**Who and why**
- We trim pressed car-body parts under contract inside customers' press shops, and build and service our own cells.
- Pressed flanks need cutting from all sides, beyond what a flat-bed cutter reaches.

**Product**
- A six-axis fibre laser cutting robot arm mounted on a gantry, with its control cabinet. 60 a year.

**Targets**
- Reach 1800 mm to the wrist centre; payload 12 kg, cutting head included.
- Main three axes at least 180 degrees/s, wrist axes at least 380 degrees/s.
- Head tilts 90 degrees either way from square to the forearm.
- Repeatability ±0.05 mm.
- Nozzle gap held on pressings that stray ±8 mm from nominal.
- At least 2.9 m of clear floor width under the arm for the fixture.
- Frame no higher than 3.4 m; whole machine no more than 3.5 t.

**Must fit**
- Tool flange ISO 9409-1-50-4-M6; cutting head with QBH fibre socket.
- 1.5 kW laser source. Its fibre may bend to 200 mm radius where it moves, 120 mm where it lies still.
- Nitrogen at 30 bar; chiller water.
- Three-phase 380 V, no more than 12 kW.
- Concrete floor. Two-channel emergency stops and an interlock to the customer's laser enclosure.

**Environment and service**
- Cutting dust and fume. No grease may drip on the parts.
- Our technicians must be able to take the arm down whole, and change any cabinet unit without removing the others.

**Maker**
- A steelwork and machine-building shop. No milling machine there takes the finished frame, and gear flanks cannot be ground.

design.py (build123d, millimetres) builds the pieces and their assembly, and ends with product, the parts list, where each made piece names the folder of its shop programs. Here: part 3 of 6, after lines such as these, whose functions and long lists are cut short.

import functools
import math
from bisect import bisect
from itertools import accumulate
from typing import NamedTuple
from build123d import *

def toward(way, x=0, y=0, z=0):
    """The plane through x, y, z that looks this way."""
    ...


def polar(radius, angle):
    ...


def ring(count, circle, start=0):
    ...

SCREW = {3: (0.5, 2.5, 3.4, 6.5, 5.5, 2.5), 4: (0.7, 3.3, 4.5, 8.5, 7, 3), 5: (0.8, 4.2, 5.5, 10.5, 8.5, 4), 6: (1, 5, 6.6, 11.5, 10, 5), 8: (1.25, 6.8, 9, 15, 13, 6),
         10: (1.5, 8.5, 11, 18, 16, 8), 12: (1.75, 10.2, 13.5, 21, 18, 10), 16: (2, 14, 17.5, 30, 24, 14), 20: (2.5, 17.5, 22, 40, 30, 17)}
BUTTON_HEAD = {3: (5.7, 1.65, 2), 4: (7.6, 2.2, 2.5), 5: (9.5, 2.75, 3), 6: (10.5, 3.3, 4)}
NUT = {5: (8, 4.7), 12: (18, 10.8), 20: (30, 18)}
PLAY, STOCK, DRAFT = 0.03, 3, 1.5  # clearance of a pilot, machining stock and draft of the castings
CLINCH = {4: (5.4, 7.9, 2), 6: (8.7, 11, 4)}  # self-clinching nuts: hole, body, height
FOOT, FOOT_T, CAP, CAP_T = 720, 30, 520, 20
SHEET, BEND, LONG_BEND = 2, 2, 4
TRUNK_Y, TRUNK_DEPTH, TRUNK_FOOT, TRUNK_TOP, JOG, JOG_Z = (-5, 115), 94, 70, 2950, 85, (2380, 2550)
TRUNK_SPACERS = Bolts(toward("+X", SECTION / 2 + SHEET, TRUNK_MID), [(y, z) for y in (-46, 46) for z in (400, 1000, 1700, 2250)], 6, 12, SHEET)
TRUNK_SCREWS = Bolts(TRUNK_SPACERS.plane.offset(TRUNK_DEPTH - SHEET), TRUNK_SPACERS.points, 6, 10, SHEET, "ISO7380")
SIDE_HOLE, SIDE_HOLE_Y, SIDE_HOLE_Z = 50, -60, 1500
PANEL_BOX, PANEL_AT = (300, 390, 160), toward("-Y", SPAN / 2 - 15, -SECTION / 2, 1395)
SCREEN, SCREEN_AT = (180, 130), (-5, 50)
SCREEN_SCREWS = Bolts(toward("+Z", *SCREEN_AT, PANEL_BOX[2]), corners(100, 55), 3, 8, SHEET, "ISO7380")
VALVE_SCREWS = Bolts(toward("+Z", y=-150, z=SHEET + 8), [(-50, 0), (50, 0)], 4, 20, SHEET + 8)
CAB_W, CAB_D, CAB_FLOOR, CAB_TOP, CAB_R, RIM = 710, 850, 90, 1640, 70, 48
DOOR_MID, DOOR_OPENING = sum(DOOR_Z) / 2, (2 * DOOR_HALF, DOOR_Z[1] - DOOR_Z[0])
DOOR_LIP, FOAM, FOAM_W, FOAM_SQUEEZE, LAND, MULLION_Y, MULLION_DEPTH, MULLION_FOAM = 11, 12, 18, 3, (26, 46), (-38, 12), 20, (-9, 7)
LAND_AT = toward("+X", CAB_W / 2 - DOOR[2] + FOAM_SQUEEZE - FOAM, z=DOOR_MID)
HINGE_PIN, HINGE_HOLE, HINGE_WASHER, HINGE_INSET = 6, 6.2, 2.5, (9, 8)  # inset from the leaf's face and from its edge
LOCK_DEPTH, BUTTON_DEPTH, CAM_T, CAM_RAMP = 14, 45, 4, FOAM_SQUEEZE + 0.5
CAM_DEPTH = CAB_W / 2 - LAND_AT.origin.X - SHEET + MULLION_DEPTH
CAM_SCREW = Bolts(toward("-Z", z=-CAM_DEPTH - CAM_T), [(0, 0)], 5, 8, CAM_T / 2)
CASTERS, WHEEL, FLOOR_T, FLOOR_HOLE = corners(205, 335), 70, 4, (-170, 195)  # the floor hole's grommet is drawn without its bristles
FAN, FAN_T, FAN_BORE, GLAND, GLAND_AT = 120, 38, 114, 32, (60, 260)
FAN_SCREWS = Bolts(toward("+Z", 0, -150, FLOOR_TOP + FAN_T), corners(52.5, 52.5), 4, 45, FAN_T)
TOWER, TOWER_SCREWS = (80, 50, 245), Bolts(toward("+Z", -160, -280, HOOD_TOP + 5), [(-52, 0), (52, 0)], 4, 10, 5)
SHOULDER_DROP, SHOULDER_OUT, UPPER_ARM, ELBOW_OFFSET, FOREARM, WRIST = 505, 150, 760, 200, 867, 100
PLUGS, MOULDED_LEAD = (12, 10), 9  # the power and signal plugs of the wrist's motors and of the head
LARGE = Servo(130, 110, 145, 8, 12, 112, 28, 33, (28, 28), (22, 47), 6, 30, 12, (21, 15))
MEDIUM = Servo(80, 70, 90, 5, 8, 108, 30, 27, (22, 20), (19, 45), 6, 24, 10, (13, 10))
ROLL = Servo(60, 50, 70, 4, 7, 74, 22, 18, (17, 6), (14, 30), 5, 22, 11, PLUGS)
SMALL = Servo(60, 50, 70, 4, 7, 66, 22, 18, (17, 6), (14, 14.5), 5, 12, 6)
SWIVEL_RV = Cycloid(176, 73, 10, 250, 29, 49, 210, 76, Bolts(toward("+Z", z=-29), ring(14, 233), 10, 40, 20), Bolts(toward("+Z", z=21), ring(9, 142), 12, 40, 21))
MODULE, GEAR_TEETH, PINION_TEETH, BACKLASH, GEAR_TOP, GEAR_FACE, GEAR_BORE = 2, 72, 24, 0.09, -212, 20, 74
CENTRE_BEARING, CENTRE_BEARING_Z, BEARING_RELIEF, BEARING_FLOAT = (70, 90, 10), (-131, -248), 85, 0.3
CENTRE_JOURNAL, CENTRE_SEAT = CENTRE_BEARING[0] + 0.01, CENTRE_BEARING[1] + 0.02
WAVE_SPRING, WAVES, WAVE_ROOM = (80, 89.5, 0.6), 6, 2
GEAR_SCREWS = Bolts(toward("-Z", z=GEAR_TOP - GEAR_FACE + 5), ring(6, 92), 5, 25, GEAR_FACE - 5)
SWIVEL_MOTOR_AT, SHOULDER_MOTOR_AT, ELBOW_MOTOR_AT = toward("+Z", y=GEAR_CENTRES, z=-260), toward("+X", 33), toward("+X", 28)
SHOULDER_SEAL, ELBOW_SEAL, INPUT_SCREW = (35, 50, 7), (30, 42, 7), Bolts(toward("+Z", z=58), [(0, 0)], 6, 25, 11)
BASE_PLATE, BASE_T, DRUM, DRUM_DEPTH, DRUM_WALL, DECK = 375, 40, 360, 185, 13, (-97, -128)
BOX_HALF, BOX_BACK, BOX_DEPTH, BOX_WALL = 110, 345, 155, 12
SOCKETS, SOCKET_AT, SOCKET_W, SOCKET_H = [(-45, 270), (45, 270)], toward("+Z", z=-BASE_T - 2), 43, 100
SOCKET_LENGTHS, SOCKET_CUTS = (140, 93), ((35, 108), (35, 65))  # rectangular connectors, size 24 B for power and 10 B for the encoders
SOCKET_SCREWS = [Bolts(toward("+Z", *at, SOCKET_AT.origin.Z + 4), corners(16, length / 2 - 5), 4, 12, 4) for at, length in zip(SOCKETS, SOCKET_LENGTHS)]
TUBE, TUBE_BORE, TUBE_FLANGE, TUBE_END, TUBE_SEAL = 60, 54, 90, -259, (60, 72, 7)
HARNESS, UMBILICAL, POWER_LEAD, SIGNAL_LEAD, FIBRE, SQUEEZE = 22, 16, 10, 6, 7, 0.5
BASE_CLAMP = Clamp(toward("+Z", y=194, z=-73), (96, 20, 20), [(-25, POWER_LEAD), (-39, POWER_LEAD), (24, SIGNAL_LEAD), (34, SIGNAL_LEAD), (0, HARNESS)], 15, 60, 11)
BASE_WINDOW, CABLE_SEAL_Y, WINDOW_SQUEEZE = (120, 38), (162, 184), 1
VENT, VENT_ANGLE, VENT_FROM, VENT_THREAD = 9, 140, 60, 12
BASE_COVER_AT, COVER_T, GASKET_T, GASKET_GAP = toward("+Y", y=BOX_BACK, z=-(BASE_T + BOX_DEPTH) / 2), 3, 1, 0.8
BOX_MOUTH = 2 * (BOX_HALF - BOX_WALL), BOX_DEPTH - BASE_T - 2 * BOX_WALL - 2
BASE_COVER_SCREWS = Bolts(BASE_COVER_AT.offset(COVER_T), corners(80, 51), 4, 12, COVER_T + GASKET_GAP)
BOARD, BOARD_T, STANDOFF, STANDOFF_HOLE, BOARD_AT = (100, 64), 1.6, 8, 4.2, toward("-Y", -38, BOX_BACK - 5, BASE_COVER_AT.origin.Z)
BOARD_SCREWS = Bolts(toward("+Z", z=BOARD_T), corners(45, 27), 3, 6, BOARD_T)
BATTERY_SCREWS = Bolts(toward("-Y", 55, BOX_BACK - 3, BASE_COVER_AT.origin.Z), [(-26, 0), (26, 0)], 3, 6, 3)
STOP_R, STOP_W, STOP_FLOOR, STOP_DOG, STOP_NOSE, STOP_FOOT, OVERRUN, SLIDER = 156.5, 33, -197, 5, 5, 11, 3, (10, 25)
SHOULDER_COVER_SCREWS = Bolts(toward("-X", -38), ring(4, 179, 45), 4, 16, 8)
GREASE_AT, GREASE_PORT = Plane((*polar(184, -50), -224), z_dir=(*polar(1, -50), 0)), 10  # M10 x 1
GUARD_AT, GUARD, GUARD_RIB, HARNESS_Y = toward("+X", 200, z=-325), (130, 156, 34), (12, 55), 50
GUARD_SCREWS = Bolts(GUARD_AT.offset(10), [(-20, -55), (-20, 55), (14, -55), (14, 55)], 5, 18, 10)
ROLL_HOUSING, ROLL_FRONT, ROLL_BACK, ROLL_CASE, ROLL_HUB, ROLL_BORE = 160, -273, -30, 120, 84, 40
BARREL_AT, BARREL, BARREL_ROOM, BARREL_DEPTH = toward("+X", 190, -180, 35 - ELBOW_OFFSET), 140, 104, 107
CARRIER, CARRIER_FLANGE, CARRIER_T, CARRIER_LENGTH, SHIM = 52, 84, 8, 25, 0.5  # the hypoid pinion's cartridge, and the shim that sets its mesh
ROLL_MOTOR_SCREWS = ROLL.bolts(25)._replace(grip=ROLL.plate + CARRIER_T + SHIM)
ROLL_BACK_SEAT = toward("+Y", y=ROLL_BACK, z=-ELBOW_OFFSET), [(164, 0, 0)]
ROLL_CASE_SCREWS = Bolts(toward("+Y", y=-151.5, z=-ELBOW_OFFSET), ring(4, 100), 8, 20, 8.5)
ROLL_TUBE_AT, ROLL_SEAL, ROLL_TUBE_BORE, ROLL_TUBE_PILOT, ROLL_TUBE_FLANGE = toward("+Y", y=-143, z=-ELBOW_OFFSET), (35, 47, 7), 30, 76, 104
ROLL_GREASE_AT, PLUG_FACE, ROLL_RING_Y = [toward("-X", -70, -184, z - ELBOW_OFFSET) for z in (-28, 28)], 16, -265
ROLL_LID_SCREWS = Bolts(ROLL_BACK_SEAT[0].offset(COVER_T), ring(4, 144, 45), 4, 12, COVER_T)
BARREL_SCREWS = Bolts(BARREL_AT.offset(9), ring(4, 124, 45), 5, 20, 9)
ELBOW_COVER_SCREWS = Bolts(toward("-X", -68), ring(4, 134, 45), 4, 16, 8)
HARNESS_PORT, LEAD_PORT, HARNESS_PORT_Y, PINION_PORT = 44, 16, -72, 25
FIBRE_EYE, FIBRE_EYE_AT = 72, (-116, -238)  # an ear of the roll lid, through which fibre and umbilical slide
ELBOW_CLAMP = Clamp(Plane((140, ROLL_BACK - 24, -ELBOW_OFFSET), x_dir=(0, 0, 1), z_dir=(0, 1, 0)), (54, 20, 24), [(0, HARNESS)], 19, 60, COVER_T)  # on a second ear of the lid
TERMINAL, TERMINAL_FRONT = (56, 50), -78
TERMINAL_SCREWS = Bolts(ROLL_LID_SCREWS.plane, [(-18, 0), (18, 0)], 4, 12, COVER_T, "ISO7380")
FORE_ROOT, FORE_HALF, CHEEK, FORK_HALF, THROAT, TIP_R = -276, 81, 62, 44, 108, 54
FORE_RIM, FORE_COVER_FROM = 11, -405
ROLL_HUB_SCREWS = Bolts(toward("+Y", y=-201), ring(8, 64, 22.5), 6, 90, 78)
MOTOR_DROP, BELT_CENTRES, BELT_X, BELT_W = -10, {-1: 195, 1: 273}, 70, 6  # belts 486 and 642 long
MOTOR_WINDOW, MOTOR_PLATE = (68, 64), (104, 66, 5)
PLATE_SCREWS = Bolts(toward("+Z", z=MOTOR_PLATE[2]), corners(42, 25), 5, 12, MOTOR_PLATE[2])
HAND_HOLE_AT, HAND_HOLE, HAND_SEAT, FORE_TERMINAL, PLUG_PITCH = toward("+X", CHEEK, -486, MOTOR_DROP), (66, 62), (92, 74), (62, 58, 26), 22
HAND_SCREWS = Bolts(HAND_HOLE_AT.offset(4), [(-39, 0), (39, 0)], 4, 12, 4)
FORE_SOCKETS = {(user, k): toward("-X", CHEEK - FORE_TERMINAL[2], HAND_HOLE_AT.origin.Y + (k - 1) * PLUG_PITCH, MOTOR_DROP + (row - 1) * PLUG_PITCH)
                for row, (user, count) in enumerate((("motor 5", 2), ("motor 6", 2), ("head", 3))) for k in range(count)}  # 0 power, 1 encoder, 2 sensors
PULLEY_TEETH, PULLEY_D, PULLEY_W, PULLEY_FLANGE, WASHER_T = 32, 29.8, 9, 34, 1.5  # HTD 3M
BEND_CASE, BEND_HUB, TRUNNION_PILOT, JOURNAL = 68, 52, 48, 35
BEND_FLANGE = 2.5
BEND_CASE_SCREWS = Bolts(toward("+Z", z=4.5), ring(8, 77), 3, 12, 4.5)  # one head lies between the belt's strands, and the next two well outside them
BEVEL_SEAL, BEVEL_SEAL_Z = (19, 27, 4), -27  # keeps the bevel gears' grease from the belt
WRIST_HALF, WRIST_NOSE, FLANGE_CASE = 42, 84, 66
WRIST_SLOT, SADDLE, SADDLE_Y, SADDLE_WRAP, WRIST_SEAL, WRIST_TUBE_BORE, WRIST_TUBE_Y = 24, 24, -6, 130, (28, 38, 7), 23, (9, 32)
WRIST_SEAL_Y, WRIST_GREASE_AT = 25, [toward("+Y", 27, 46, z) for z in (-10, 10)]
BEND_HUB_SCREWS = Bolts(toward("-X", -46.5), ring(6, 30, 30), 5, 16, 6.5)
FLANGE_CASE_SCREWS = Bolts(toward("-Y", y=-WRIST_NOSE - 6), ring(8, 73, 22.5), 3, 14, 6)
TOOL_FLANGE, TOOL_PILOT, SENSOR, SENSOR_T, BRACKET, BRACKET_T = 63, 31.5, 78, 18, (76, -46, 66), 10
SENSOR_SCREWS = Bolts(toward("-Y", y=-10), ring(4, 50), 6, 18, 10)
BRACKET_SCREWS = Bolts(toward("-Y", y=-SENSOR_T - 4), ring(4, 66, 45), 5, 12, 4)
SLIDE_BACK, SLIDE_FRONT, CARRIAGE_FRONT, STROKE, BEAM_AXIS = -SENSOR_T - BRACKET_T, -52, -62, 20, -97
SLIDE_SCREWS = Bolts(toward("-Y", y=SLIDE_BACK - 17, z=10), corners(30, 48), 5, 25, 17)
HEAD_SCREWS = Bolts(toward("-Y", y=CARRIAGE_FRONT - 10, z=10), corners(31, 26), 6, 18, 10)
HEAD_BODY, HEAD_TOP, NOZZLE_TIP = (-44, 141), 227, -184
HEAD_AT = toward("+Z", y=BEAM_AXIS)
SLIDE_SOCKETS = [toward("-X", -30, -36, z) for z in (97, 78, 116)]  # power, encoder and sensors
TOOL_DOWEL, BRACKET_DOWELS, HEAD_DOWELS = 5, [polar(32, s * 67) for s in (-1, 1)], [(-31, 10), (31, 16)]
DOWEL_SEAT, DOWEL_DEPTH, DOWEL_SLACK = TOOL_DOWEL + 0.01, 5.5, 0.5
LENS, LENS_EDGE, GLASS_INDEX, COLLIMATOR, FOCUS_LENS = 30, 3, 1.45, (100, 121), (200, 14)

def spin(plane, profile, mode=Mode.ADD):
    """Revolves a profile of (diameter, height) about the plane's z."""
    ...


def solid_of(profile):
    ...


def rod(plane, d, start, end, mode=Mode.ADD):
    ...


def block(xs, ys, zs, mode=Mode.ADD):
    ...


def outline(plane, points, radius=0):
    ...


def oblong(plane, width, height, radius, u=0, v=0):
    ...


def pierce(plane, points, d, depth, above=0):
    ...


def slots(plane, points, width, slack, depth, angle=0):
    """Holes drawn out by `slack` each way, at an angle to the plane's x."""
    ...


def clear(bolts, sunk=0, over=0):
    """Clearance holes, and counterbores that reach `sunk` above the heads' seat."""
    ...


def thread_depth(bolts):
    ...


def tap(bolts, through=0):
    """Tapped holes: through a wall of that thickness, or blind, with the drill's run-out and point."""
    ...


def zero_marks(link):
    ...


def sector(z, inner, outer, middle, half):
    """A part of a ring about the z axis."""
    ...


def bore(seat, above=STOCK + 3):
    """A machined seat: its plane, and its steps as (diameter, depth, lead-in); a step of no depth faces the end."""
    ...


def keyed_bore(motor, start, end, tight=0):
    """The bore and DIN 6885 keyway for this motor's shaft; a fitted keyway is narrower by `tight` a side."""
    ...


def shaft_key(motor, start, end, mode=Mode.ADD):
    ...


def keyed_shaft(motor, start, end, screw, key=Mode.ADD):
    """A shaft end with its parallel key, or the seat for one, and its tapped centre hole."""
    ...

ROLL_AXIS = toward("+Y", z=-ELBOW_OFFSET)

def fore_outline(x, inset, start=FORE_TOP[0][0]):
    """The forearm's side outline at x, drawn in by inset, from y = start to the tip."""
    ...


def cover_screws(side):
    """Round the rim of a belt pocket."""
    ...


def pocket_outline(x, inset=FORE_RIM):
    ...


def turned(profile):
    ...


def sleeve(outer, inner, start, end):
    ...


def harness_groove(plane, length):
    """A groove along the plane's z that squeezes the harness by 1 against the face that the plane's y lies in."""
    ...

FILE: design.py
def make_roll_lid():
    eye = (FIBRE_EYE_AT[0], -FIBRE_EYE_AT[1] - ELBOW_OFFSET)
    with BuildPart() as lid:
        with BuildSketch(ROLL_BACK_SEAT[0]):
            Circle(ROLL_HOUSING / 2 - 1)
            with Locations(Pos(eye[0] / 2, eye[1] / 2) * Rot(0, 0, math.degrees(math.atan2(eye[1], eye[0])))):
                SlotCenterToCenter(math.hypot(*eye), FIBRE_EYE)
            RectangleRounded(ELBOW_CLAMP.plane.origin.X + ELBOW_CLAMP.size[1] / 2 + 3, ELBOW_CLAMP.size[0] + 4, 6, align=(Align.MIN, Align.CENTER))
        extrude(amount=COVER_T)
        pierce(ROLL_LID_SCREWS.plane, [eye], SIDE_HOLE, COVER_T)
        clear(ROLL_LID_SCREWS)
        clear(TERMINAL_SCREWS)
        clear(ELBOW_CLAMP.bolts)
    return lid.part


def make_base_cover():
    with BuildPart() as cover:
        extrude(oblong(BASE_COVER_AT, 2 * BOX_HALF - 4, BOX_DEPTH - BASE_T, 6), COVER_T)
        clear(BASE_COVER_SCREWS)
        pierce(BOARD_AT, BOARD_SCREWS.points, STANDOFF_HOLE, STANDOFF)
        tap(BATTERY_SCREWS, COVER_T)
    return cover.part


def make_base_gasket():
    face = BASE_COVER_AT.offset((GASKET_T - GASKET_GAP) / 2)
    with BuildPart() as gasket:
        extrude(oblong(face, 2 * BOX_HALF - 4, BOX_DEPTH - BASE_T, 6), -GASKET_T)
        extrude(oblong(face, *BOX_MOUTH, 12), -GASKET_T, mode=Mode.SUBTRACT)
        pierce(face, BASE_COVER_SCREWS.points, 4.2, GASKET_T)
    return gasket.part


def make_motor_plate():
    with BuildPart() as plate:
        with BuildSketch():
            RectangleRounded(*MOTOR_PLATE[:2], 5)
            Circle(SMALL.pilot / 2 + 0.15, mode=Mode.SUBTRACT)
            with Locations(*PLATE_SCREWS.points):
                SlotCenterToCenter(4, 5.5, mode=Mode.SUBTRACT)  # the belt's tension is set here
        extrude(amount=MOTOR_PLATE[2])
        tap(SMALL.bolts(12), MOTOR_PLATE[2])
    return plate.part


def make_forearm_cover():
    with BuildPart() as cover:
        extrude(fore_outline(0, 4.2, FORE_COVER_FROM), COVER_T / 2, both=True)
        pierce(toward("+X", COVER_T / 2), cover_screws(1).points, 3.4, COVER_T)
    return cover.part


def make_forearm_gasket():
    with BuildPart() as gasket:
        extrude(fore_outline(0, 4.2, FORE_COVER_FROM), GASKET_T / 2, both=True)
        extrude(pocket_outline(0), GASKET_T, both=True, mode=Mode.SUBTRACT)
        pierce(toward("+X", GASKET_T / 2), cover_screws(1).points, 3.2, GASKET_T)
    return gasket.part


def motor_cover(bolts, profile, motor, motor_at):
    """A printed cup over a motor, with wells for its screws and a slot at the rear that is open to its rim, so that it comes off with both plugs in."""
    face, wall, length = bolts.plane.offset(-bolts.grip), 3.5, profile[-1][1]
    with BuildPart() as room:
        spin(face, solid_of([(d - 2 * wall, min(h, length - wall)) for d, h in profile[:-1]] + [(profile[-1][0] - 2 * wall - 2, length - wall)]))
        pierce(face, bolts.points, 14, 0, length)
    with BuildPart() as cover:
        spin(face, solid_of(profile))
        fillet(cover.edges().filter_by(GeomType.CIRCLE).filter_by(lambda e: 10 < face.to_local_coords(e.arc_center).Z), 6)
        add(room.part, mode=Mode.SUBTRACT)
        clear(bolts, sunk=length)
        reach = face.origin.X - motor_at.origin.X - motor.socket(0).origin.Z + motor.plugs[0] / 2 + 3.5
        extrude(oblong(toward("+Y", face.origin.X), 2 * reach, motor.pitch + motor.plugs[0] + 7, 6), 110, mode=Mode.SUBTRACT)
    return cover.part


def make_shoulder_cover():
    return motor_cover(SHOULDER_COVER_SCREWS, [(190, 0), (188, 8), (146, 26), (140, 84), (96, 112), (80, 120)], LARGE, SHOULDER_MOTOR_AT)


def make_elbow_cover():
    return motor_cover(ELBOW_COVER_SCREWS, [(152, 0), (150, 8), (104, 26), (98, 70), (78, 86)], MEDIUM, ELBOW_MOTOR_AT)


def make_barrel_lid():
    with BuildPart() as lid:
        with BuildSketch(BARREL_AT) as sketch:
            Circle(BARREL / 2)
            with Locations(*ring(4, 130, 45)):
                Circle(16)
            fillet(sketch.vertices(), 14)
        extrude(amount=17)
        chamfer(lid.faces().sort_by(Axis.X)[-1].edges(), 2)
        rod(BARREL_AT, BARREL_ROOM, 0, 14, Mode.SUBTRACT)
        clear(BARREL_SCREWS, sunk=10)
        extrude(oblong(toward("+Y", BARREL_AT.origin.X, BARREL_AT.origin.Y, BARREL_AT.origin.Z), 24, ROLL.pitch + 16, 5), 80, mode=Mode.SUBTRACT)  # cable port
    return lid.part


def make_guard_plate():
    with BuildPart() as plate:
        extrude(oblong(GUARD_AT, *GUARD[:2], 6, 7), COVER_T)
        clear(GUARD_SCREWS)
    return plate.part


def make_harness_guard():
    """Two ribs in its channel clamp the harness on the plate."""
    (width, length, height), (rib, rib_at) = GUARD, GUARD_RIB
    x, _, z = GUARD_AT.offset(COVER_T).origin
    with BuildPart() as guard:
        extrude(oblong(GUARD_AT.offset(COVER_T), width, length, 6, 7), height - COVER_T)
        chamfer(guard.faces().sort_by(Axis.X)[-1].edges(), 3)
        harness_groove(toward("+Z", x, HARNESS_Y, z), length)
        for start, end in ((-length / 2, -rib_at - rib / 2), (rib / 2 - rib_at, rib_at - rib / 2), (rib_at + rib / 2, length / 2)):
            extrude(oblong(toward("+Z", x, HARNESS_Y, z + start), 2 * HARNESS + 4, HARNESS + 4, HARNESS / 2), end - start, mode=Mode.SUBTRACT)
        extrude(oblong(GUARD_AT, 70, 90, 6, -17), height - 4, mode=Mode.SUBTRACT)
        clear(GUARD_SCREWS, sunk=height)
    return guard.part


CABLE_WAY = (28, 7)


def make_head_bracket():
    width, low, high = BRACKET
    front = toward("-Y", y=SLIDE_BACK)
    with BuildPart() as bracket:
        extrude(oblong(front, width, high - low, 6, 0, (low + high) / 2), -BRACKET_T)
        extrude(oblong(front, CABLE_WAY[0] + 6, CABLE_WAY[0], 5, -3), -BRACKET_T, mode=Mode.SUBTRACT)
        block((-width, 0), (SLIDE_BACK, SLIDE_BACK + CABLE_WAY[1]), (-CABLE_WAY[0] / 2, CABLE_WAY[0] / 2), Mode.SUBTRACT)
        clear(BRACKET_SCREWS, sunk=BRACKET_T)
        tap(SLIDE_SCREWS, BRACKET_T)
        pierce(front, BRACKET_DOWELS, TOOL_DOWEL, BRACKET_T)
    return bracket.part


def make_battery_board():
    with BuildPart() as board:
        extrude(oblong(Plane.XY, *BOARD, 0), BOARD_T)
        pierce(BOARD_SCREWS.plane, BOARD_SCREWS.points, 3.2, BOARD_T)
    return board.part


# ---------------------------------------------------------------- Bought parts
def hexagon(plane, flats, start, end, mode=Mode.ADD):
    extrude(outline(plane.offset(start), ring(6, flats / math.cos(math.pi / 6))), end - start, mode=mode)


@functools.cache
def screw(kind, d, length):
    shank = [(d - 0.8, -length), (d, 0.4 - length), (d, 0)]
    with BuildPart() as piece:
        if kind == "ISO4017":
            spin(Plane.XY, solid_of(shank))
            hexagon(Plane.XY, SCREW[d][4], 0, 0.625 * d)
        elif kind == "ISO7380":
            head, height, key = BUTTON_HEAD[d]
            spin(Plane.XY, solid_of(shank + [(head, 0), (head, 0.15 * height), (0.8 * head, 0.65 * height), (0.5 * head, height)]))
            hexagon(Plane.XY, key, 0.4 * height, height, Mode.SUBTRACT)
        else:
            head, key = SCREW[d][4:]
            spin(Plane.XY, solid_of(shank + [(head, 0), (head, 0.9 * d), (head - 0.2 * d, d)]))
            hexagon(Plane.XY, key, 0.45 * d, d, Mode.SUBTRACT)
    return piece.part


def nut(d, flats, height):
    with BuildPart() as piece:
        hexagon(Plane.XY, flats, 0, height)
        rod(Plane.XY, d, 0, height, Mode.SUBTRACT)
    return piece.part


def clinch_nut(d):
    shank, outside, height = CLINCH[d]
    return turned([(d, -0.9), (shank, -0.9), (shank, 0), (outside, 0), (outside, height), (d, height)])


def make_trunk_spacer():
    with BuildPart() as spacer:
        hexagon(Plane.XY, 10, 0, TRUNK_DEPTH - 2 * SHEET)
        rod(Plane.XY, TRUNK_SPACERS.d, -TRUNK_SPACERS.length, 0)
        pierce(Plane.XY.offset(TRUNK_DEPTH - 2 * SHEET), [(0, 0)], TRUNK_SCREWS.d, thread_depth(TRUNK_SCREWS))
    return spacer.part


def make_earth_stud():
    """A weld stud M6 with the lead's lug and its nut."""
    with BuildPart() as stud:
        spin(Plane.XY, solid_of([(7.5, 0), (7.5, 1), (12, 1), (12, 2.5), (6, 2.5), (6, 12)]))
        hexagon(Plane.XY, 10, 2.5, 7.5)
    return stud.part


def grommet(hole, wall, lining=2.5, barb=0.6, blind=False, tight=0.2):
    """Lines a hole in a wall; its flange lies on z = 0."""
    outside = [(hole + 6, 2.5), (hole + 8, 1.5), (hole + 8, 0), (hole + tight, 0), (hole + tight, -wall), *[(hole + 2 * barb, -wall)] * (barb > 0), (hole - 1, -wall - 1.5)]
    return turned(outside + [(hole - 2 * lining, -wall - 1.5), *([(hole - 2 * lining, 0.5), (0, 0.5), (0, 2.5)] if blind else [(hole - 2 * lining, 2.5)])])


def gland(cable):
    """M32 x 1.5, clamping a cable of this diameter."""
    with BuildPart() as piece:
        spin(Plane.XY, solid_of([(GLAND, -15), (GLAND, 26), (27, 32)]))
        for start, end in ((0, 5), (9, 24)):
            hexagon(Plane.XY, 36, start, end)
        rod(Plane.XY, cable, -15, 32, Mode.SUBTRACT)
    return piece.part


def make_hose_coupling():
    """A bulkhead socket M32 x 1.5 for the three hoses, with a plug locked in each end."""
    with BuildPart() as coupling:
        spin(Plane.XY, solid_of([(UMBILICAL + 2, -45), (27, -38), (27, -15), (GLAND, -15), (GLAND, 0), (30, 0), (30, 12), (34, 12), (34, 28), (27, 28), (27, 38), (UMBILICAL + 2, 45)]))
        hexagon(Plane.XY, 36, 0, 6)
    return coupling.part


def make_fan():
    """A 120 mm fan between two guards."""
    face = FAN_SCREWS.plane
    with BuildPart() as fan:
        extrude(oblong(face, FAN, FAN, 5), -FAN_T)
        pierce(face, [(0, 0)], FAN_BORE, FAN_T)
        rod(face, 48, 0, -FAN_T)
        for z in (0, 2 - FAN_T):
            add([Solid.make_box(FAN - 2, 2, 2, Plane(face.location * Pos(1 - FAN / 2, v - 1, z - 2))) for v in range(-48, 49, 8)])
        clear(FAN_SCREWS)
    return fan.part


def make_anchor():
    """The part of an M20 floor anchor that stands above the floor, with its washer and nut."""
    with BuildPart() as anchor:
        spin(Plane.XY, solid_of([(20, 0), (20, FOOT_T), (37, FOOT_T), (37, FOOT_T + 3), (20, FOOT_T + 3), (20, 60), (17, 62)]))
        hexagon(Plane.XY, NUT[20][0], FOOT_T + 3, FOOT_T + 3 + NUT[20][1])
    return anchor.part


def dowel(d, length):
    return turned(solid_of([(0.8 * d, 0), (d, 0.1 * d), (d, length - 0.1 * d), (0.8 * d, length)]))


def make_vent_plug():
    with BuildPart() as plug:
        rod(Plane.XY, GREASE_PORT, -8.5, -0.5)
        hexagon(Plane.XY, 5, -4.5, 0, Mode.SUBTRACT)
    return plug.part


def make_cable_seal():
    """The harness starts its bend in this block. The knife cuts that let the cables into their holes are not drawn."""
    (start, end), z = CABLE_SEAL_Y, BASE_CLAMP.plane.origin.Z
    with BuildPart() as seal:
        extrude(oblong(toward("+Y", y=start, z=z), *(v + 2 * WINDOW_SQUEEZE for v in BASE_WINDOW), 12 + WINDOW_SQUEEZE), end - start)
        for x, d in BASE_CLAMP.lanes[:-1]:
            rod(toward("+Y", x, 0, z), d - SQUEEZE, start, end, Mode.SUBTRACT)
        with Locations(toward("+X", 0, end, z + 3 * HARNESS).location):
            Torus(3 * HARNESS, (HARNESS - SQUEEZE) / 2, mode=Mode.SUBTRACT)
    return seal.part


def make_stop_buffer():
    return turned(solid_of([(STOP_W + 0.2, 0), (STOP_W + 0.2, SLIDER[0])]))


def make_grease_plug():
    with BuildPart() as plug:
        spin(Plane.XY, solid_of([(10, -8), (10, 0), (14, 0), (14, 3)]))
        hexagon(Plane.XY, 5, -2, 3, Mode.SUBTRACT)
    return plug.part


def torus(bore, cord):
    with BuildPart() as seal:
        Torus((bore + cord) / 2, cord / 2)
    return seal.part


def ring_groove(d, middle):
    """The part of a pilot's profile that takes an O-ring of 2, from below."""
    return [(d - PLAY, middle - 1.4), (d - 3.2, middle - 1.4), (d - 3.2, middle + 1.4), (d - PLAY, middle + 1.4)]


def o_ring(pilot):
    return torus(pilot - 3.2, 2)


def lip_seal(shaft, outer, width):
    return turned([(outer + 0.1, 0), (outer + 0.1, width), (outer - 3, width), (outer - 3, 1.5), (shaft + 4, 1.5), (shaft + 3, width - 1), (shaft - 0.2, width - 2.5), (shaft + 1, 0)])


def make_wave_spring():
    """It is 4 high when free, and is drawn 0.2 into the bearing that it presses."""
    inner, outer, t = WAVE_SPRING
    rise = WAVE_ROOM + 0.2 - t
    rims = [Edge.make_spline([(*polar(d / 2, angle), rise * (1 + math.cos(math.radians(WAVES * angle))) / 2) for angle in range(3, 358, 3)]) for d in (inner, outer)]
    with BuildPart() as spring:
        add(Solid.extrude(Face.make_surface_from_curves(*rims), (0, 0, t)))
    return spring.part


def motor_body(motor, start, end):
    extrude(oblong(Plane.XY.offset(start), motor.frame - 4, motor.frame - 4, 2), end - start)
    rod(Plane.XY, motor.circle - SCREW[motor.screw][4] - 2, start, end, Mode.INTERSECT)


def stator(motor):
    with BuildPart() as piece:
        motor_body(motor, -motor.stator, -motor.plate)
        with BuildSketch():
            Rectangle(motor.frame, motor.frame)
            Circle(motor.circle / 2 + motor.screw + 1.5, mode=Mode.INTERSECT)
        extrude(amount=-motor.plate)
        spin(Plane.XY, solid_of([(motor.pilot - PLAY, 0), (motor.pilot - PLAY, 2.5), (motor.pilot - 1, 3)]))
        rod(Plane.XY, motor.collar[0] + PLAY, -motor.stator, 3, Mode.SUBTRACT)
        rod(Plane.XY, motor.frame / 2 + 1, 10 - motor.stator, -motor.plate - 6, Mode.SUBTRACT)
        clear(motor.bolts(0))
    return piece.part


def rotor(motor):
    collar, shoulder = motor.collar
    with BuildPart() as piece:
        rod(Plane.XY, collar, -motor.stator - motor.brake, shoulder)
        rod(Plane.XY, motor.frame / 2, 10.1 - motor.stator, -motor.plate - 6.1)  # magnets
        rod(Plane.XY, motor.frame / 2, -motor.stator - 8, -motor.stator - 4)  # brake disc
        rod(Plane.XY, 8, -motor.stator - motor.brake - 8, -motor.stator)
        keyed_shaft(motor, shoulder, motor.shaft[1], 6 if motor.frame > 60 else 4)
    return piece.part


def brake(motor):
    rear = -motor.stator - motor.brake
    with BuildPart() as piece:
        motor_body(motor, rear, -motor.stator)
        rod(Plane.XY, motor.collar[0] + 1, rear, -motor.stator, Mode.SUBTRACT)
        rod(Plane.XY, motor.frame / 2 + 2, -motor.stator - 8.3, -motor.stator - 3.7, Mode.SUBTRACT)
    return piece.part


def encoder(motor):
    """The encoder's cap, with the sockets for the power and signal plugs at its side."""
    front, d = -motor.stator - motor.brake, 0.54 * motor.frame
    with BuildPart() as piece:
        spin(Plane.XY, solid_of([(d, front), (d, front - motor.encoder + 4), (d - 8, front - motor.encoder)]))
        for k, size in enumerate(motor.plugs or [MOULDED_LEAD] * 2):
            x, y, z = motor.socket(k).origin
            block((0, x), (y - size / 2, y + size / 2), (front, z - size / 2))
        rod(Plane.XY, d - 8, front, front - 10, Mode.SUBTRACT)
        for k, size in enumerate(motor.plugs):
            rod(motor.socket(k), 0.6 * size, -6, 0, Mode.SUBTRACT)
    return piece.part


def plug(d):
    """A keyed round plug with its locking ring."""
    return turned(solid_of([(0.6 * d, -6), (0.6 * d, 0), (d, 0), (d, d), (0.85 * d, d), (0.85 * d, 1.8 * d), (0.6 * d, 2.2 * d)]))


def cycloid_case(unit):
    groove = unit.groove
    with BuildPart() as case:
        spin(Plane.XY, solid_of([(unit.pilot - 1, -unit.nose), (unit.pilot - 1, -unit.ledge), (unit.flange, -unit.ledge), (unit.flange, -unit.seat), (unit.pilot - PLAY, -unit.seat),
                                 (unit.pilot - PLAY, groove + 1.4), (unit.pilot - 3.2, groove + 1.4), (unit.pilot - 3.2, groove - 1.4), (unit.pilot - PLAY, groove - 1.4),
                                 (unit.pilot - PLAY, 1 - unit.length), (unit.pilot - 2, -unit.length)]))
        rod(Plane.XY, unit.hub + 0.02, 0, -unit.length, Mode.SUBTRACT)
        rod(Plane.XY, unit.hub + 8.05, -unit.ledge + 0.03, -unit.seat - 0.03, Mode.SUBTRACT)
        clear(unit.case_bolts)
    return case.part


def tapped(bolts):
    """The tapped holes of a bought part."""
    pierce(bolts.plane.offset(-bolts.grip), bolts.points, bolts.d, thread_depth(bolts))


def cycloid_hub(unit):
    with BuildPart() as hub:
        spin(Plane.XY, solid_of([(unit.hub - 2, 0), (unit.hub - PLAY, -1), (unit.hub - PLAY, -unit.ledge), (unit.hub + 8, -unit.ledge), (unit.hub + 8, -unit.seat), (unit.hub - PLAY, -unit.seat), (unit.hub - PLAY, -unit.length)]))
        rod(Plane.XY, unit.bore, 0, -unit.length, Mode.SUBTRACT)
        tapped(unit.hub_bolts)
    return hub.part


def make_swivel_hub():
    face = Plane.XY
    with BuildPart() as hub:
        add(cycloid_hub(SWIVEL_RV))
        bore((face, [(CENTRE_SEAT, CENTRE_BEARING[2] + BEARING_FLOAT, 0.5), (BEARING_RELIEF, CENTRE_BEARING[2] + 1, 0)]))
        pierce(face, [polar(VENT_FROM, VENT_ANGLE)], VENT, SWIVEL_RV.length)
    return hub.part


def input_gear(motor, seal, gap):
    """The reducer's input gear; `gap` lies between the motor's face and the output face. Its teeth are smaller than the seal's land, and a cone leads the lip on."""
    land, teeth, end = seal[0], seal[0] - 8, gap - 12
    with BuildPart() as gear:
        spin(Plane.XY, solid_of([(land, 4), (land, motor.shaft[1]), (teeth, motor.shaft[1] + 11), (teeth, end - 1), (teeth - 2, end)]))
        rod(Plane.XY, motor.collar[0] + 0.4, 0, motor.collar[1], Mode.SUBTRACT)
        keyed_bore(motor, 0, motor.shaft[1] + 2, PLAY)
        clear(INPUT_SCREW, sunk=end)
    return gear.part


def make_swivel_input():
    journal, width, (upper, lower), neck = CENTRE_JOURNAL, CENTRE_BEARING[2], CENTRE_BEARING_Z, GEAR_BORE - PLAY
    with BuildPart() as gear:
        spin(Plane.XY, [(TUBE + 2, upper + width), (journal, upper + width), (journal, upper), (neck, upper), (neck, -195), (106, -195), (106, GEAR_TOP),
                        (neck, GEAR_TOP), (neck, lower + width), (journal, lower + width), (journal, lower), (TUBE + 2, lower)])
        tapped(GEAR_SCREWS)
    return gear.part


def make_roll_case():
    with BuildPart() as case:
        spin(ROLL_AXIS, [(ROLL_HUB + 0.02, ROLL_FRONT), (ROLL_CASE - PLAY, ROLL_FRONT), *ring_groove(ROLL_CASE, ROLL_RING_Y), (ROLL_CASE - PLAY, -161), (ROLL_CASE - 2, -160), (78, -160), (78, -174), (111, -174), (111, -215),
                         (ROLL_HUB + 0.02, -215), (ROLL_HUB + 0.02, -234.97), (102.05, -234.97), (102.05, -255.03), (ROLL_HUB + 0.02, -255.03)])
        pierce(BARREL_AT, [(0, 0)], PINION_PORT, 165)
        for port in ROLL_GREASE_AT:
            pierce(port, [(0, 0)], 8, 30)
        tapped(ROLL_CASE_SCREWS)
    return case.part


def make_roll_hub():
    with BuildPart() as hub:
        spin(toward("+Y"), [(ROLL_BORE, FORE_ROOT - 3), (ROLL_HUB - PLAY, FORE_ROOT - 3), (ROLL_HUB - PLAY, -255), (102, -255), (102, -235), (ROLL_HUB - PLAY, -235), (ROLL_HUB - PLAY, -212),
                            (108, -212), (108, -192), (80, -192), (80, -201), (ROLL_SEAL[1], -201), (ROLL_SEAL[1], -201 - ROLL_SEAL[2]), (ROLL_BORE, -201 - ROLL_SEAL[2])])
        clear(ROLL_HUB_SCREWS)
    return hub.part


PINION_JOURNAL, PINION_BEARINGS = 25, ((5, 14), (15, 24))  # two 7905, back to back; they take the mesh's thrust, and the motor's shaft only turns the pinion


def pinion_races(play=0):
    return [point for start, end in PINION_BEARINGS for point in ((PINION_JOURNAL + play, start - play / 2), (34 + play, start - play / 2), (34 + play, end + play / 2), (PINION_JOURNAL + play, end + play / 2))]


def make_roll_pinion():
    with BuildPart() as pinion:
        spin(Plane.XY, solid_of([*pinion_races()[1:], (23, PINION_BEARINGS[1][1]), (23, 40), (22, 42), (22, 48), (17, 58)]))
        rod(Plane.XY, ROLL.collar[0] + 1, 0, ROLL.collar[1] + 1, Mode.SUBTRACT)
        keyed_bore(ROLL, 0, ROLL.shaft[1] + 1, PLAY)
    return pinion.part


def make_pinion_carrier():
    with BuildPart() as carrier:
        spin(Plane.XY, [(ROLL.pilot, 0), (CARRIER_FLANGE, 0), (CARRIER_FLANGE, CARRIER_T), (CARRIER - PLAY, CARRIER_T), *ring_groove(CARRIER, CARRIER_T + 7), (CARRIER - PLAY, CARRIER_LENGTH - 1),
                        (CARRIER - 2, CARRIER_LENGTH), (PINION_JOURNAL + 0.04, CARRIER_LENGTH), *pinion_races(0.04)[::-1], (PINION_JOURNAL + 0.04, 3.5), (ROLL.pilot, 3.5)])
        clear(ROLL_MOTOR_SCREWS)
    return carrier.part


def make_bend_case():
    with BuildPart() as case:
        spin(Plane.XY, [(BEND_HUB + 0.02, BEND_FLANGE), (84, BEND_FLANGE), (84, 0), (BEND_CASE - PLAY, 0), (BEND_CASE - PLAY, -17), (BEND_HUB + 0.02, -17), (BEND_HUB + 0.02, -14.03), (60.05, -14.03), (60.05, -5.97),
                        (BEND_HUB + 0.02, -5.97)])
        clear(BEND_CASE_SCREWS)
    return case.part


def make_bend_cover():
    """Goes on with the wave generator, once the hub is screwed to the wrist from inside its cup."""
    top = BEND_CASE_SCREWS.grip
    with BuildPart() as cover:
        spin(Plane.XY, [(15.05, top), (84, top), (84, BEND_FLANGE), (BEND_HUB, BEND_FLANGE), (BEND_HUB, 0), (15.05, 0)])
        clear(BEND_CASE_SCREWS)
    return cover.part


def make_bend_hub():
    with BuildPart() as hub:
        spin(toward("-X", -CHEEK), [(0, -22), (BEND_HUB - PLAY, -22), (BEND_HUB - PLAY, -14), (60, -14), (60, -6), (BEND_HUB - PLAY, -6), (BEND_HUB - PLAY, -0.5), (48, -0.5), (48, -10), (0, -10)])
        clear(BEND_HUB_SCREWS, sunk=6)
    return hub.part


def make_wave_generator():
    with BuildPart() as shaft:
        spin(Plane.XY, solid_of([(47.9, -9.9), (47.9, -0.1), (15, -0.1), (15, 4.6), (17, 4.6), (17, SMALL.collar[1])]))
        keyed_shaft(SMALL, SMALL.collar[1], SMALL.shaft[1], 4)
    return shaft.part


def make_flange_case():
    with BuildPart() as case:
        spin(toward("-Y"), [(50.02, WRIST_NOSE + 6), (80, WRIST_NOSE + 6), (80, WRIST_NOSE + SHIM), (FLANGE_CASE - PLAY, WRIST_NOSE + SHIM), (FLANGE_CASE - PLAY, 30), (50.02, 30),
                            (50.02, 65.97), (58.05, 65.97), (58.05, 78.03), (50.02, 78.03)])
        clear(FLANGE_CASE_SCREWS)
        zero_marks("flange case")
    return case.part


def make_tool_flange():
    """ISO 9409-1-50-4-M6, hollow right through."""
    with BuildPart() as flange:
        spin(toward("-Y", y=WRIST), [(TOOL_PILOT, WRIST), (TOOL_FLANGE, WRIST), (TOOL_FLANGE, WRIST_NOSE + 6.5), (49.97, WRIST_NOSE + 6.5), (49.97, 78), (58, 78), (58, 66), (49.97, 66),
                                     (49.97, 29), (52, 29), (52, 21), (48, 17.3), (WRIST_SEAL[1], 17.3), (WRIST_SEAL[1], WRIST_SEAL_Y), (TOOL_PILOT, WRIST_SEAL_Y)])
        pierce(toward("-Y"), SENSOR_SCREWS.points, 6, 9.5)
        pierce(toward("-Y"), [polar(25, 45)], 6, 7)
        zero_marks("flange")
    return flange.part


def make_bevel_shaft():
    with BuildPart() as shaft:
        spin(Plane.XY, solid_of([(24, -44), (34, -38), (34, -34), (BEVEL_SEAL[0], -32), (BEVEL_SEAL[0], -26.5), (BEVEL_SEAL[0] - 1, -25), (15.01, -25), (15.01, 1), (15, 1), (15, SMALL.collar[1] - 0.2)]))
        keyed_shaft(SMALL, SMALL.collar[1] - 0.2, SMALL.shaft[1], 4, Mode.SUBTRACT)
    return shaft.part


def make_shaft_key():
    with BuildPart() as key:
        shaft_key(SMALL, SMALL.collar[1] - 0.2, SMALL.shaft[1])
    return key.part


def bearing_ring(inner, outer, width, inside):
    """One ring of a deep-groove ball bearing; the outer one is drawn with its seals, and with its balls as one hoop in the inner one's track"""
    part, ball = inner + (outer - inner) * 0.32, (outer - inner) / 4
    lip = outer + inner - part
    with BuildPart() as race:
        if inside:
            add(sleeve(part, inner, 0, width))
        else:
            spin(Plane.XY, [(outer, 0), (outer, width), (lip, width), (lip, width - 0.3), (part + 0.04, width - 0.3), (part + 0.04, 0.3), (lip, 0.3), (lip, 0)])
        with Locations((0, 0, width / 2)):
            Torus((inner + outer) / 4, ball / 2 + 0.02 * inside, mode=Mode.SUBTRACT if inside else Mode.ADD)
    return race.part


def make_circlip():
    with BuildPart() as clip:
        add(sleeve(29.4, 24.6, 1, 2.2))
        block((0, 20), (-3, 3), (0, 3), Mode.SUBTRACT)
    return clip.part


def belt(side):
    with BuildPart() as loop:
        with BuildSketch(Plane.XY.offset(BELT_X - CHEEK)):
            with Locations((BELT_CENTRES[side] / 2, 0)):
                SlotCenterToCenter(BELT_CENTRES[side], PULLEY_D + 2.6)
                SlotCenterToCenter(BELT_CENTRES[side], PULLEY_D + 0.02, mode=Mode.SUBTRACT)
        extrude(amount=BELT_W)
    return loop.part


def dowel_seats(plane):
    pierce(plane, BRACKET_DOWELS[:1], DOWEL_SEAT, DOWEL_DEPTH)
    slots(plane, BRACKET_DOWELS[1:], DOWEL_SEAT, DOWEL_SLACK, DOWEL_DEPTH, 90)

def make_collision_sensor():
    with BuildPart() as sensor:
        spin(toward("-Y"), [(27, -5), (TOOL_PILOT - PLAY, -5), (TOOL_PILOT - PLAY, 0), (SENSOR - 8, 0), (SENSOR, 4), (SENSOR, SENSOR_T), (27, SENSOR_T)])
        rod(toward("+Y", polar(25, 45)[0], 0, polar(25, 45)[1]), 6 - PLAY, 0, 5)
        clear(SENSOR_SCREWS, sunk=SENSOR_T)
        tapped(BRACKET_SCREWS)
        dowel_seats(toward("-Y", y=-SENSOR_T))
    return sensor.part


def make_slide_case():
    width, low, high = BRACKET
    with BuildPart() as case:
        block((-width / 2 + 1, width / 2 - 1), (SLIDE_BACK, SLIDE_FRONT), (low, high + 1))
        extrude(outline(toward("+X"), [(SLIDE_FRONT, high + 1), (-8, high + 1), (-8, 96), (-30, HEAD_BODY[1]), (SLIDE_FRONT, HEAD_BODY[1])], 2), 30, both=True)  # the servo's housing
        extrude(outline(toward("+X"), [(SLIDE_FRONT + 3, high + 4), (-11, high + 4), (-11, 95), (-32, HEAD_BODY[1] - 3), (SLIDE_FRONT + 3, HEAD_BODY[1] - 3)], 2), 31.5)  # its cover
        spin(toward("+X", 31.5, -21, 84), solid_of([(18, 0), (18, 2), (14, 4)]))  # and the cap over its pulley
        for face, k in zip(SLIDE_SOCKETS, (0, 1, 1)):
            rod(face, 0.6 * PLUGS[k], -6, 0, Mode.SUBTRACT)
        travel = (-20 - STROKE / 2, 40 + STROKE / 2)
        block((-12.03, 12.03), (SLIDE_FRONT, SLIDE_FRONT + 6), travel, Mode.SUBTRACT)
        block((-20.03, 20.03), (SLIDE_FRONT + 5.97, SLIDE_FRONT + 16.03), travel, Mode.SUBTRACT)
        clear(SLIDE_SCREWS, sunk=8)
        dowel_seats(toward("-Y", y=SLIDE_BACK - DOWEL_DEPTH))
    return case.part


def make_slide_carriage():
    with BuildPart() as carriage:
        block((-BRACKET[0] / 2, BRACKET[0] / 2), (SLIDE_FRONT - 0.5, CARRIAGE_FRONT), (-28, 48))
        block((-12, 12), (SLIDE_FRONT - 0.5, SLIDE_FRONT + 6), (-20, 40))
        block((-20, 20), (SLIDE_FRONT + 6, SLIDE_FRONT + 16), (-20, 40))
        pierce(toward("-Y", y=CARRIAGE_FRONT, z=10), HEAD_SCREWS.points, 6, 9.5)
        pierce(toward("-Y", y=CARRIAGE_FRONT), HEAD_DOWELS, TOOL_DOWEL, 6)
    return carriage.part


# Elbows for water in, water out and cutting gas, each with its bore's depth, point up at an eye that grips the hoses' sleeve
HOSE, HEAD_FITTINGS, FITTING_X, FITTING_RISE, HEAD_EYE = 6, [(-84, 56, 8), (-106, 56, 8), (-95, -31, 25)], -44, 18, (-95, 129)
GALLERY, GALLERY_X = 5, -19  # leads the water from its inlet to its outlet
HEAD_SEAM = 66
HEAD_THREAD, RING_THREAD, NOZZLE_THREAD, SPIGOT, BARREL_END, RING_END = 32, 22, 14, 6, -130, -150  # pitch 1


def make_head_body():
    with BuildPart() as head:
        extrude(outline(Plane.XY.offset(HEAD_BODY[0]), [(-25, CARRIAGE_FRONT), (25, CARRIAGE_FRONT), (25, -112), (13, -124), (-13, -124), (-25, -112)], 2), HEAD_BODY[1] - HEAD_BODY[0])
        block((-30, 30), (CARRIAGE_FRONT, -130), (HEAD_SEAM, HEAD_SEAM + 1.5), Mode.SUBTRACT)  # the seam between collimator and focusing unit
        extrude(outline(Plane.XY.offset(HEAD_SEAM), [(-24, CARRIAGE_FRONT - 1), (24, CARRIAGE_FRONT - 1), (24, -111.5), (12.5, -123), (-12.5, -123), (-24, -111.5)], 1), 1.5)
        extrude(oblong(toward("-Y", y=CARRIAGE_FRONT), BRACKET[0], 76, 6, 0, 10), 10)
        block((-16, 16), (-122, -127), (-26, -12))  # drawer of the cover glass
        for y, z, depth in HEAD_FITTINGS:
            block((-25, FITTING_X - 5), (y - 5, y + 5), (z - 5, z + 5))
            rod(toward("+Z", FITTING_X, y, z), HOSE + 3, 5, FITTING_RISE)
            rod(toward("+Z", FITTING_X, y, z), HOSE, -2, FITTING_RISE, Mode.SUBTRACT)
            rod(toward("+X", FITTING_X, y, z), HOSE - 2, 0, depth - 25 - FITTING_X, Mode.SUBTRACT)
        (inlet, level, _), (outlet, _, _) = HEAD_FITTINGS[:2]
        rod(toward("+Y", GALLERY_X, z=level), GALLERY, outlet - HOSE / 2, inlet + HOSE / 2, Mode.SUBTRACT)
        extrude(oblong(toward("+Z", FITTING_X + 4, *HEAD_EYE), 32, 24, 2), HEAD_BODY[1] - HEAD_EYE[1])
        rod(toward("+Z", FITTING_X, *HEAD_EYE), UMBILICAL - SQUEEZE, 0, HEAD_BODY[1] - HEAD_EYE[1], Mode.SUBTRACT)
        rod(HEAD_AT, 26, *HEAD_BODY, Mode.SUBTRACT)
        for d, z, t in ((LENS, COLLIMATOR[1] - 3.8, 3.8), (LENS, FOCUS_LENS[1], 3.4), (27.9, -22, 4.1), (HEAD_THREAD, HEAD_BODY[0], SPIGOT + 1), (HEAD_THREAD, HEAD_BODY[1] - SPIGOT - 1, SPIGOT + 1)):
            rod(HEAD_AT, d, z, z + t, Mode.SUBTRACT)
        clear(HEAD_SCREWS)
        pierce(toward("-Y", y=CARRIAGE_FRONT), HEAD_DOWELS, TOOL_DOWEL + 0.01, 0, 6.5)
    return head.part


def make_fibre_socket():
    """Collimator tube and QBH socket."""
    low = HEAD_BODY[1]
    return turned([(26, low - SPIGOT), (HEAD_THREAD, low - SPIGOT), (HEAD_THREAD, low), (44, low), (44, 186), (38, 188), (38, 196), (41, 196), (41, 216), (26, HEAD_TOP), (16, HEAD_TOP), (16, 180), (26, 170)])


def make_sensor_barrel():
    top = HEAD_BODY[0]
    return turned([(26, top + SPIGOT), (HEAD_THREAD, top + SPIGOT), (HEAD_THREAD, top), (48, top), (48, top - 6), (45, top - 8), (42, -116), (47, -116), (47, -127), (32, BARREL_END),
                   (RING_THREAD, BARREL_END), (RING_THREAD, BARREL_END + SPIGOT + 1), (16, BARREL_END + SPIGOT + 1)])


def make_ceramic_ring():
    return turned([(16, BARREL_END + SPIGOT), (RING_THREAD, BARREL_END + SPIGOT), (RING_THREAD, BARREL_END), (29, BARREL_END), (24, RING_END),
                   (NOZZLE_THREAD, RING_END), (NOZZLE_THREAD, RING_END + SPIGOT + 1), (10, RING_END + SPIGOT + 1)])


def make_nozzle():
    return turned([(10, RING_END + SPIGOT), (NOZZLE_THREAD, RING_END + SPIGOT), (NOZZLE_THREAD, RING_END), (21, RING_END), (19, -164), (5, NOZZLE_TIP), (1.5, NOZZLE_TIP), (1.5, NOZZLE_TIP + 3)])


def lens(focal):
    """Plano-convex."""
    radius, half = focal * (GLASS_INDEX - 1), LENS / 2
    crown = LENS_EDGE + radius - math.sqrt(radius ** 2 - half ** 2)
    with BuildPart() as glass:
        with BuildSketch(Plane.XZ):
            with BuildLine():
                Polyline((0, crown), (0, 0), (half, 0), (half, LENS_EDGE))
                RadiusArc((half, LENS_EDGE), (0, crown), -radius)
            make_face()
        revolve()
    return glass.part


def make_cover_glass():
    return turned(solid_of([(27.9, 0), (27.9, 4.1)]))


def socket(k):
    """A rectangular connector: the bulkhead housing, and the plug's hood locked on it by two levers."""
    face, length = Plane(Pos(*SOCKETS[k]) * SOCKET_AT.location), SOCKET_LENGTHS[k]
    with BuildPart() as piece:
        extrude(oblong(face, SOCKET_W, length, 3), SOCKET_SCREWS[k].grip)
        extrude(oblong(face, SOCKET_W, length - 20, 4), SOCKET_H - 22)
        extrude(oblong(face, *(v - 1 for v in SOCKET_CUTS[k]), 5.5), -BOX_WALL)
        for s in (-1, 1):
            extrude(oblong(face.offset(14), SOCKET_W + 8, 12, 2, 0, s * (length / 2 - 24)), 28)
        hexagon(face, 34, SOCKET_H - 22, SOCKET_H)
        clear(SOCKET_SCREWS[k])
    return piece.part


def make_elbow_terminal():
    with BuildPart() as terminal:
        extrude(oblong(ROLL_BACK_SEAT[0], *TERMINAL, 4), TERMINAL_FRONT - ROLL_BACK)
        tapped(TERMINAL_SCREWS)
    return terminal.part


def make_forearm_terminal():
    with BuildPart() as terminal:
        extrude(oblong(HAND_HOLE_AT, HAND_SEAT[0] - 4, HAND_SEAT[1] - 4, 6), HAND_SCREWS.grip)
        extrude(oblong(HAND_HOLE_AT, *FORE_TERMINAL[:2], 5), -FORE_TERMINAL[2])
        for (_, k), face in FORE_SOCKETS.items():
            rod(face, 0.6 * PLUGS[k > 0], -6, 0, Mode.SUBTRACT)
        clear(HAND_SCREWS)
    return terminal.part


def make_battery():
    with BuildPart() as pack:
        extrude(oblong(BATTERY_SCREWS.plane, 62, 16, 3), -BATTERY_SCREWS.grip)
        extrude(oblong(BATTERY_SCREWS.plane.offset(-BATTERY_SCREWS.grip), 38, 58, 4), 20)
        clear(BATTERY_SCREWS)
    return pack.part


def control(head, shank=22, depth=LOCK_DEPTH):
    """A panel control: its head, given as a profile, stands on the panel's face."""
    return turned(solid_of([(shank, -depth), (shank, 0), *head]))


def make_stop_button():
    return control([(30, 0), (30, 8), (20, 8), (20, 16), (40, 16), (40, 24), (30, 30)], depth=BUTTON_DEPTH)


def make_push_button():
    return control([(30, 0), (30, 9), (23, 10), (22, 13)], depth=BUTTON_DEPTH)


def make_red_button():
    return control([(30, 0), (30, 4), (20, 4), (20, 9), (30, 9), (30, 14), (22, 17)], depth=BUTTON_DEPTH)


def make_panel_socket():
    with BuildPart() as piece:
        add(control([(30, 0), (30, 3), (23, 3), (23, 18)]))
        rod(Plane.XY, 19, 6, 18, Mode.SUBTRACT)
    return piece.part


def make_key_switch():
    with BuildPart() as switch:
        add(control([(28, 0), (27, 5)]))
        block((-1.5, 1.5), (-6, 6), (3, 5), Mode.SUBTRACT)
    return switch.part


SPINDLE, LOCK_TURN, LOCK_LUG = 12, 90, 20


def make_door_lock():
    with BuildPart() as lock:
        spin(Plane.XY, [(22, -LOCK_DEPTH), (22, 0), (28, 0), (27, 5), (SPINDLE + 0.05, 5), (SPINDLE + 0.05, -1.97), (16.05, -1.97), (16.05, -8.03), (SPINDLE + 0.05, -8.03), (SPINDLE + 0.05, -LOCK_DEPTH)])
        extrude(sector(-7.1, 7, 9.6, 180 + LOCK_TURN / 2, LOCK_TURN / 2 + LOCK_LUG), 4.2, dir=(0, 0, 1), mode=Mode.SUBTRACT)
    return lock.part


def make_lock_spindle():
    with BuildPart() as spindle:
        spin(Plane.XY, solid_of([(SPINDLE, -CAM_DEPTH), (SPINDLE, -8), (16, -8), (16, -2), (SPINDLE, -2), (SPINDLE, 5)]))
        extrude(sector(-7, 7, 9.5, 180, LOCK_LUG), 4, dir=(0, 0, 1))
        block((-4, 4), (-4, 4), (-CAM_DEPTH, -CAM_DEPTH - CAM_T / 2))
        block((-1.5, 1.5), (-4, 4), (1, 5), Mode.SUBTRACT)
        tapped(CAM_SCREW)
    return spindle.part


def make_lock_cam():
    """Reaches behind the mullion; its edges and its tip are ramped, so that it draws the leaf onto the seal."""
    face, back, reach, tail, half, run = -CAM_DEPTH, -CAM_DEPTH - CAM_T, 27, 9, 11, 6.5
    with BuildPart() as cam:
        section = [(-half, back), (half, back), (half, face - CAM_RAMP), (half - run, face), (run - half, face), (-half, face - CAM_RAMP)]
        extrude(outline(toward("+X", -reach), section), reach + tail, dir=(1, 0, 0))
        extrude(outline(toward("-Y"), [(-reach, face - CAM_RAMP), (run - reach, face), (-reach, face)]), half, both=True, mode=Mode.SUBTRACT)
        block((-4.03, 4.03), (-4.03, 4.03), (face, face - CAM_T / 2), Mode.SUBTRACT)
        clear(CAM_SCREW)
    return cam.part


def make_hinge_pin():
    """A weld-on barrel whose pin springs out into the leaf; it is drawn as one"""
    return turned(solid_of([(12, -30), (12, 0), (HINGE_PIN, 0), (HINGE_PIN, 11), (HINGE_PIN - 2, 12)]))


def make_door_seal():
    with BuildPart() as seal:
        extrude(oblong(LAND_AT, *(v - 2 * BEND for v in DOOR_OPENING), 0), FOAM)
        extrude(oblong(LAND_AT, *(v - 2 * (BEND + FOAM_W) for v in DOOR_OPENING), 0), FOAM, mode=Mode.SUBTRACT)
    return seal.part


def make_mullion_seal():
    with BuildPart() as seal:
        extrude(oblong(LAND_AT.offset(SHEET), MULLION_FOAM[1] - MULLION_FOAM[0], DOOR_OPENING[1] - 2 * (BEND + FOAM_W), 0, sum(MULLION_FOAM) / 2), FOAM - SHEET)
    return seal.part


def make_lamp():
    return control([(11, 0), (11, 2), (6, 5)], 8)


def make_screen():
    back = Plane.XY.offset(PANEL_BOX[2] - SHEET)
    with BuildPart() as screen:
        extrude(oblong(back, 216, 150, 5, *SCREEN_AT), -35)
        extrude(oblong(back, SCREEN[0] - 1, SCREEN[1] - 1, 2, *SCREEN_AT), SHEET)
        tapped(SCREEN_SCREWS)
    return screen.part


def make_gas_valve():
    with BuildPart() as valve:
        extrude(oblong(VALVE_SCREWS.plane, 120, 50, 4), SHEET - VALVE_SCREWS.grip)
        extrude(oblong(VALVE_SCREWS.plane, 76, 50, 4), 50)
        for x in (-19, 19):
            rod(Plane(VALVE_SCREWS.plane.location * Pos(x, 0, 0)), 32, 50, 95)
        clear(VALVE_SCREWS)
    return valve.part


def make_caster_fork():
    """A swivel caster's stem, head and fork; its origin lies on the floor under the stem."""
    with BuildPart() as fork:
        spin(Plane.XY, solid_of([(62, CAB_FLOOR - 14), (66, CAB_FLOOR - 8), (66, CAB_FLOOR), (12, CAB_FLOOR), (12, CAB_FLOOR + 22)]))
        for s in (-1, 1):
            extrude(outline(toward("+X", s * 19), [(-24, CAB_FLOOR - 12), (24, CAB_FLOOR - 12), (28, WHEEL / 2 - 10), (8, WHEEL / 2 - 10)], 3), 1.5, both=True)
        rod(toward("+X", 0, 18, WHEEL / 2), 10, -23, 23)
        block((-12, 12), (20, 66), (CAB_FLOOR - 16, CAB_FLOOR - 13))  # brake pedal
    return fork.part


def make_caster_wheel():
    with BuildPart() as wheel:
        spin(toward("+X", 0, 18, WHEEL / 2), [(10.05, -17), (24, -17), (24, -11), (54, -11), (54, -15), (WHEEL - 6, -15), (WHEEL, -10), (WHEEL, 10), (WHEEL - 6, 15), (54, 15), (54, 11), (24, 11), (24, 17), (10.05, 17)])
    return wheel.part


def make_signal_tower():
    with BuildPart() as tower:
        extrude(oblong(TOWER_SCREWS.plane, 120, TOWER[1], 5), -TOWER_SCREWS.grip)
        extrude(oblong(TOWER_SCREWS.plane, *TOWER[:2], 6), TOWER[2])
        clear(TOWER_SCREWS)
    return tower.part
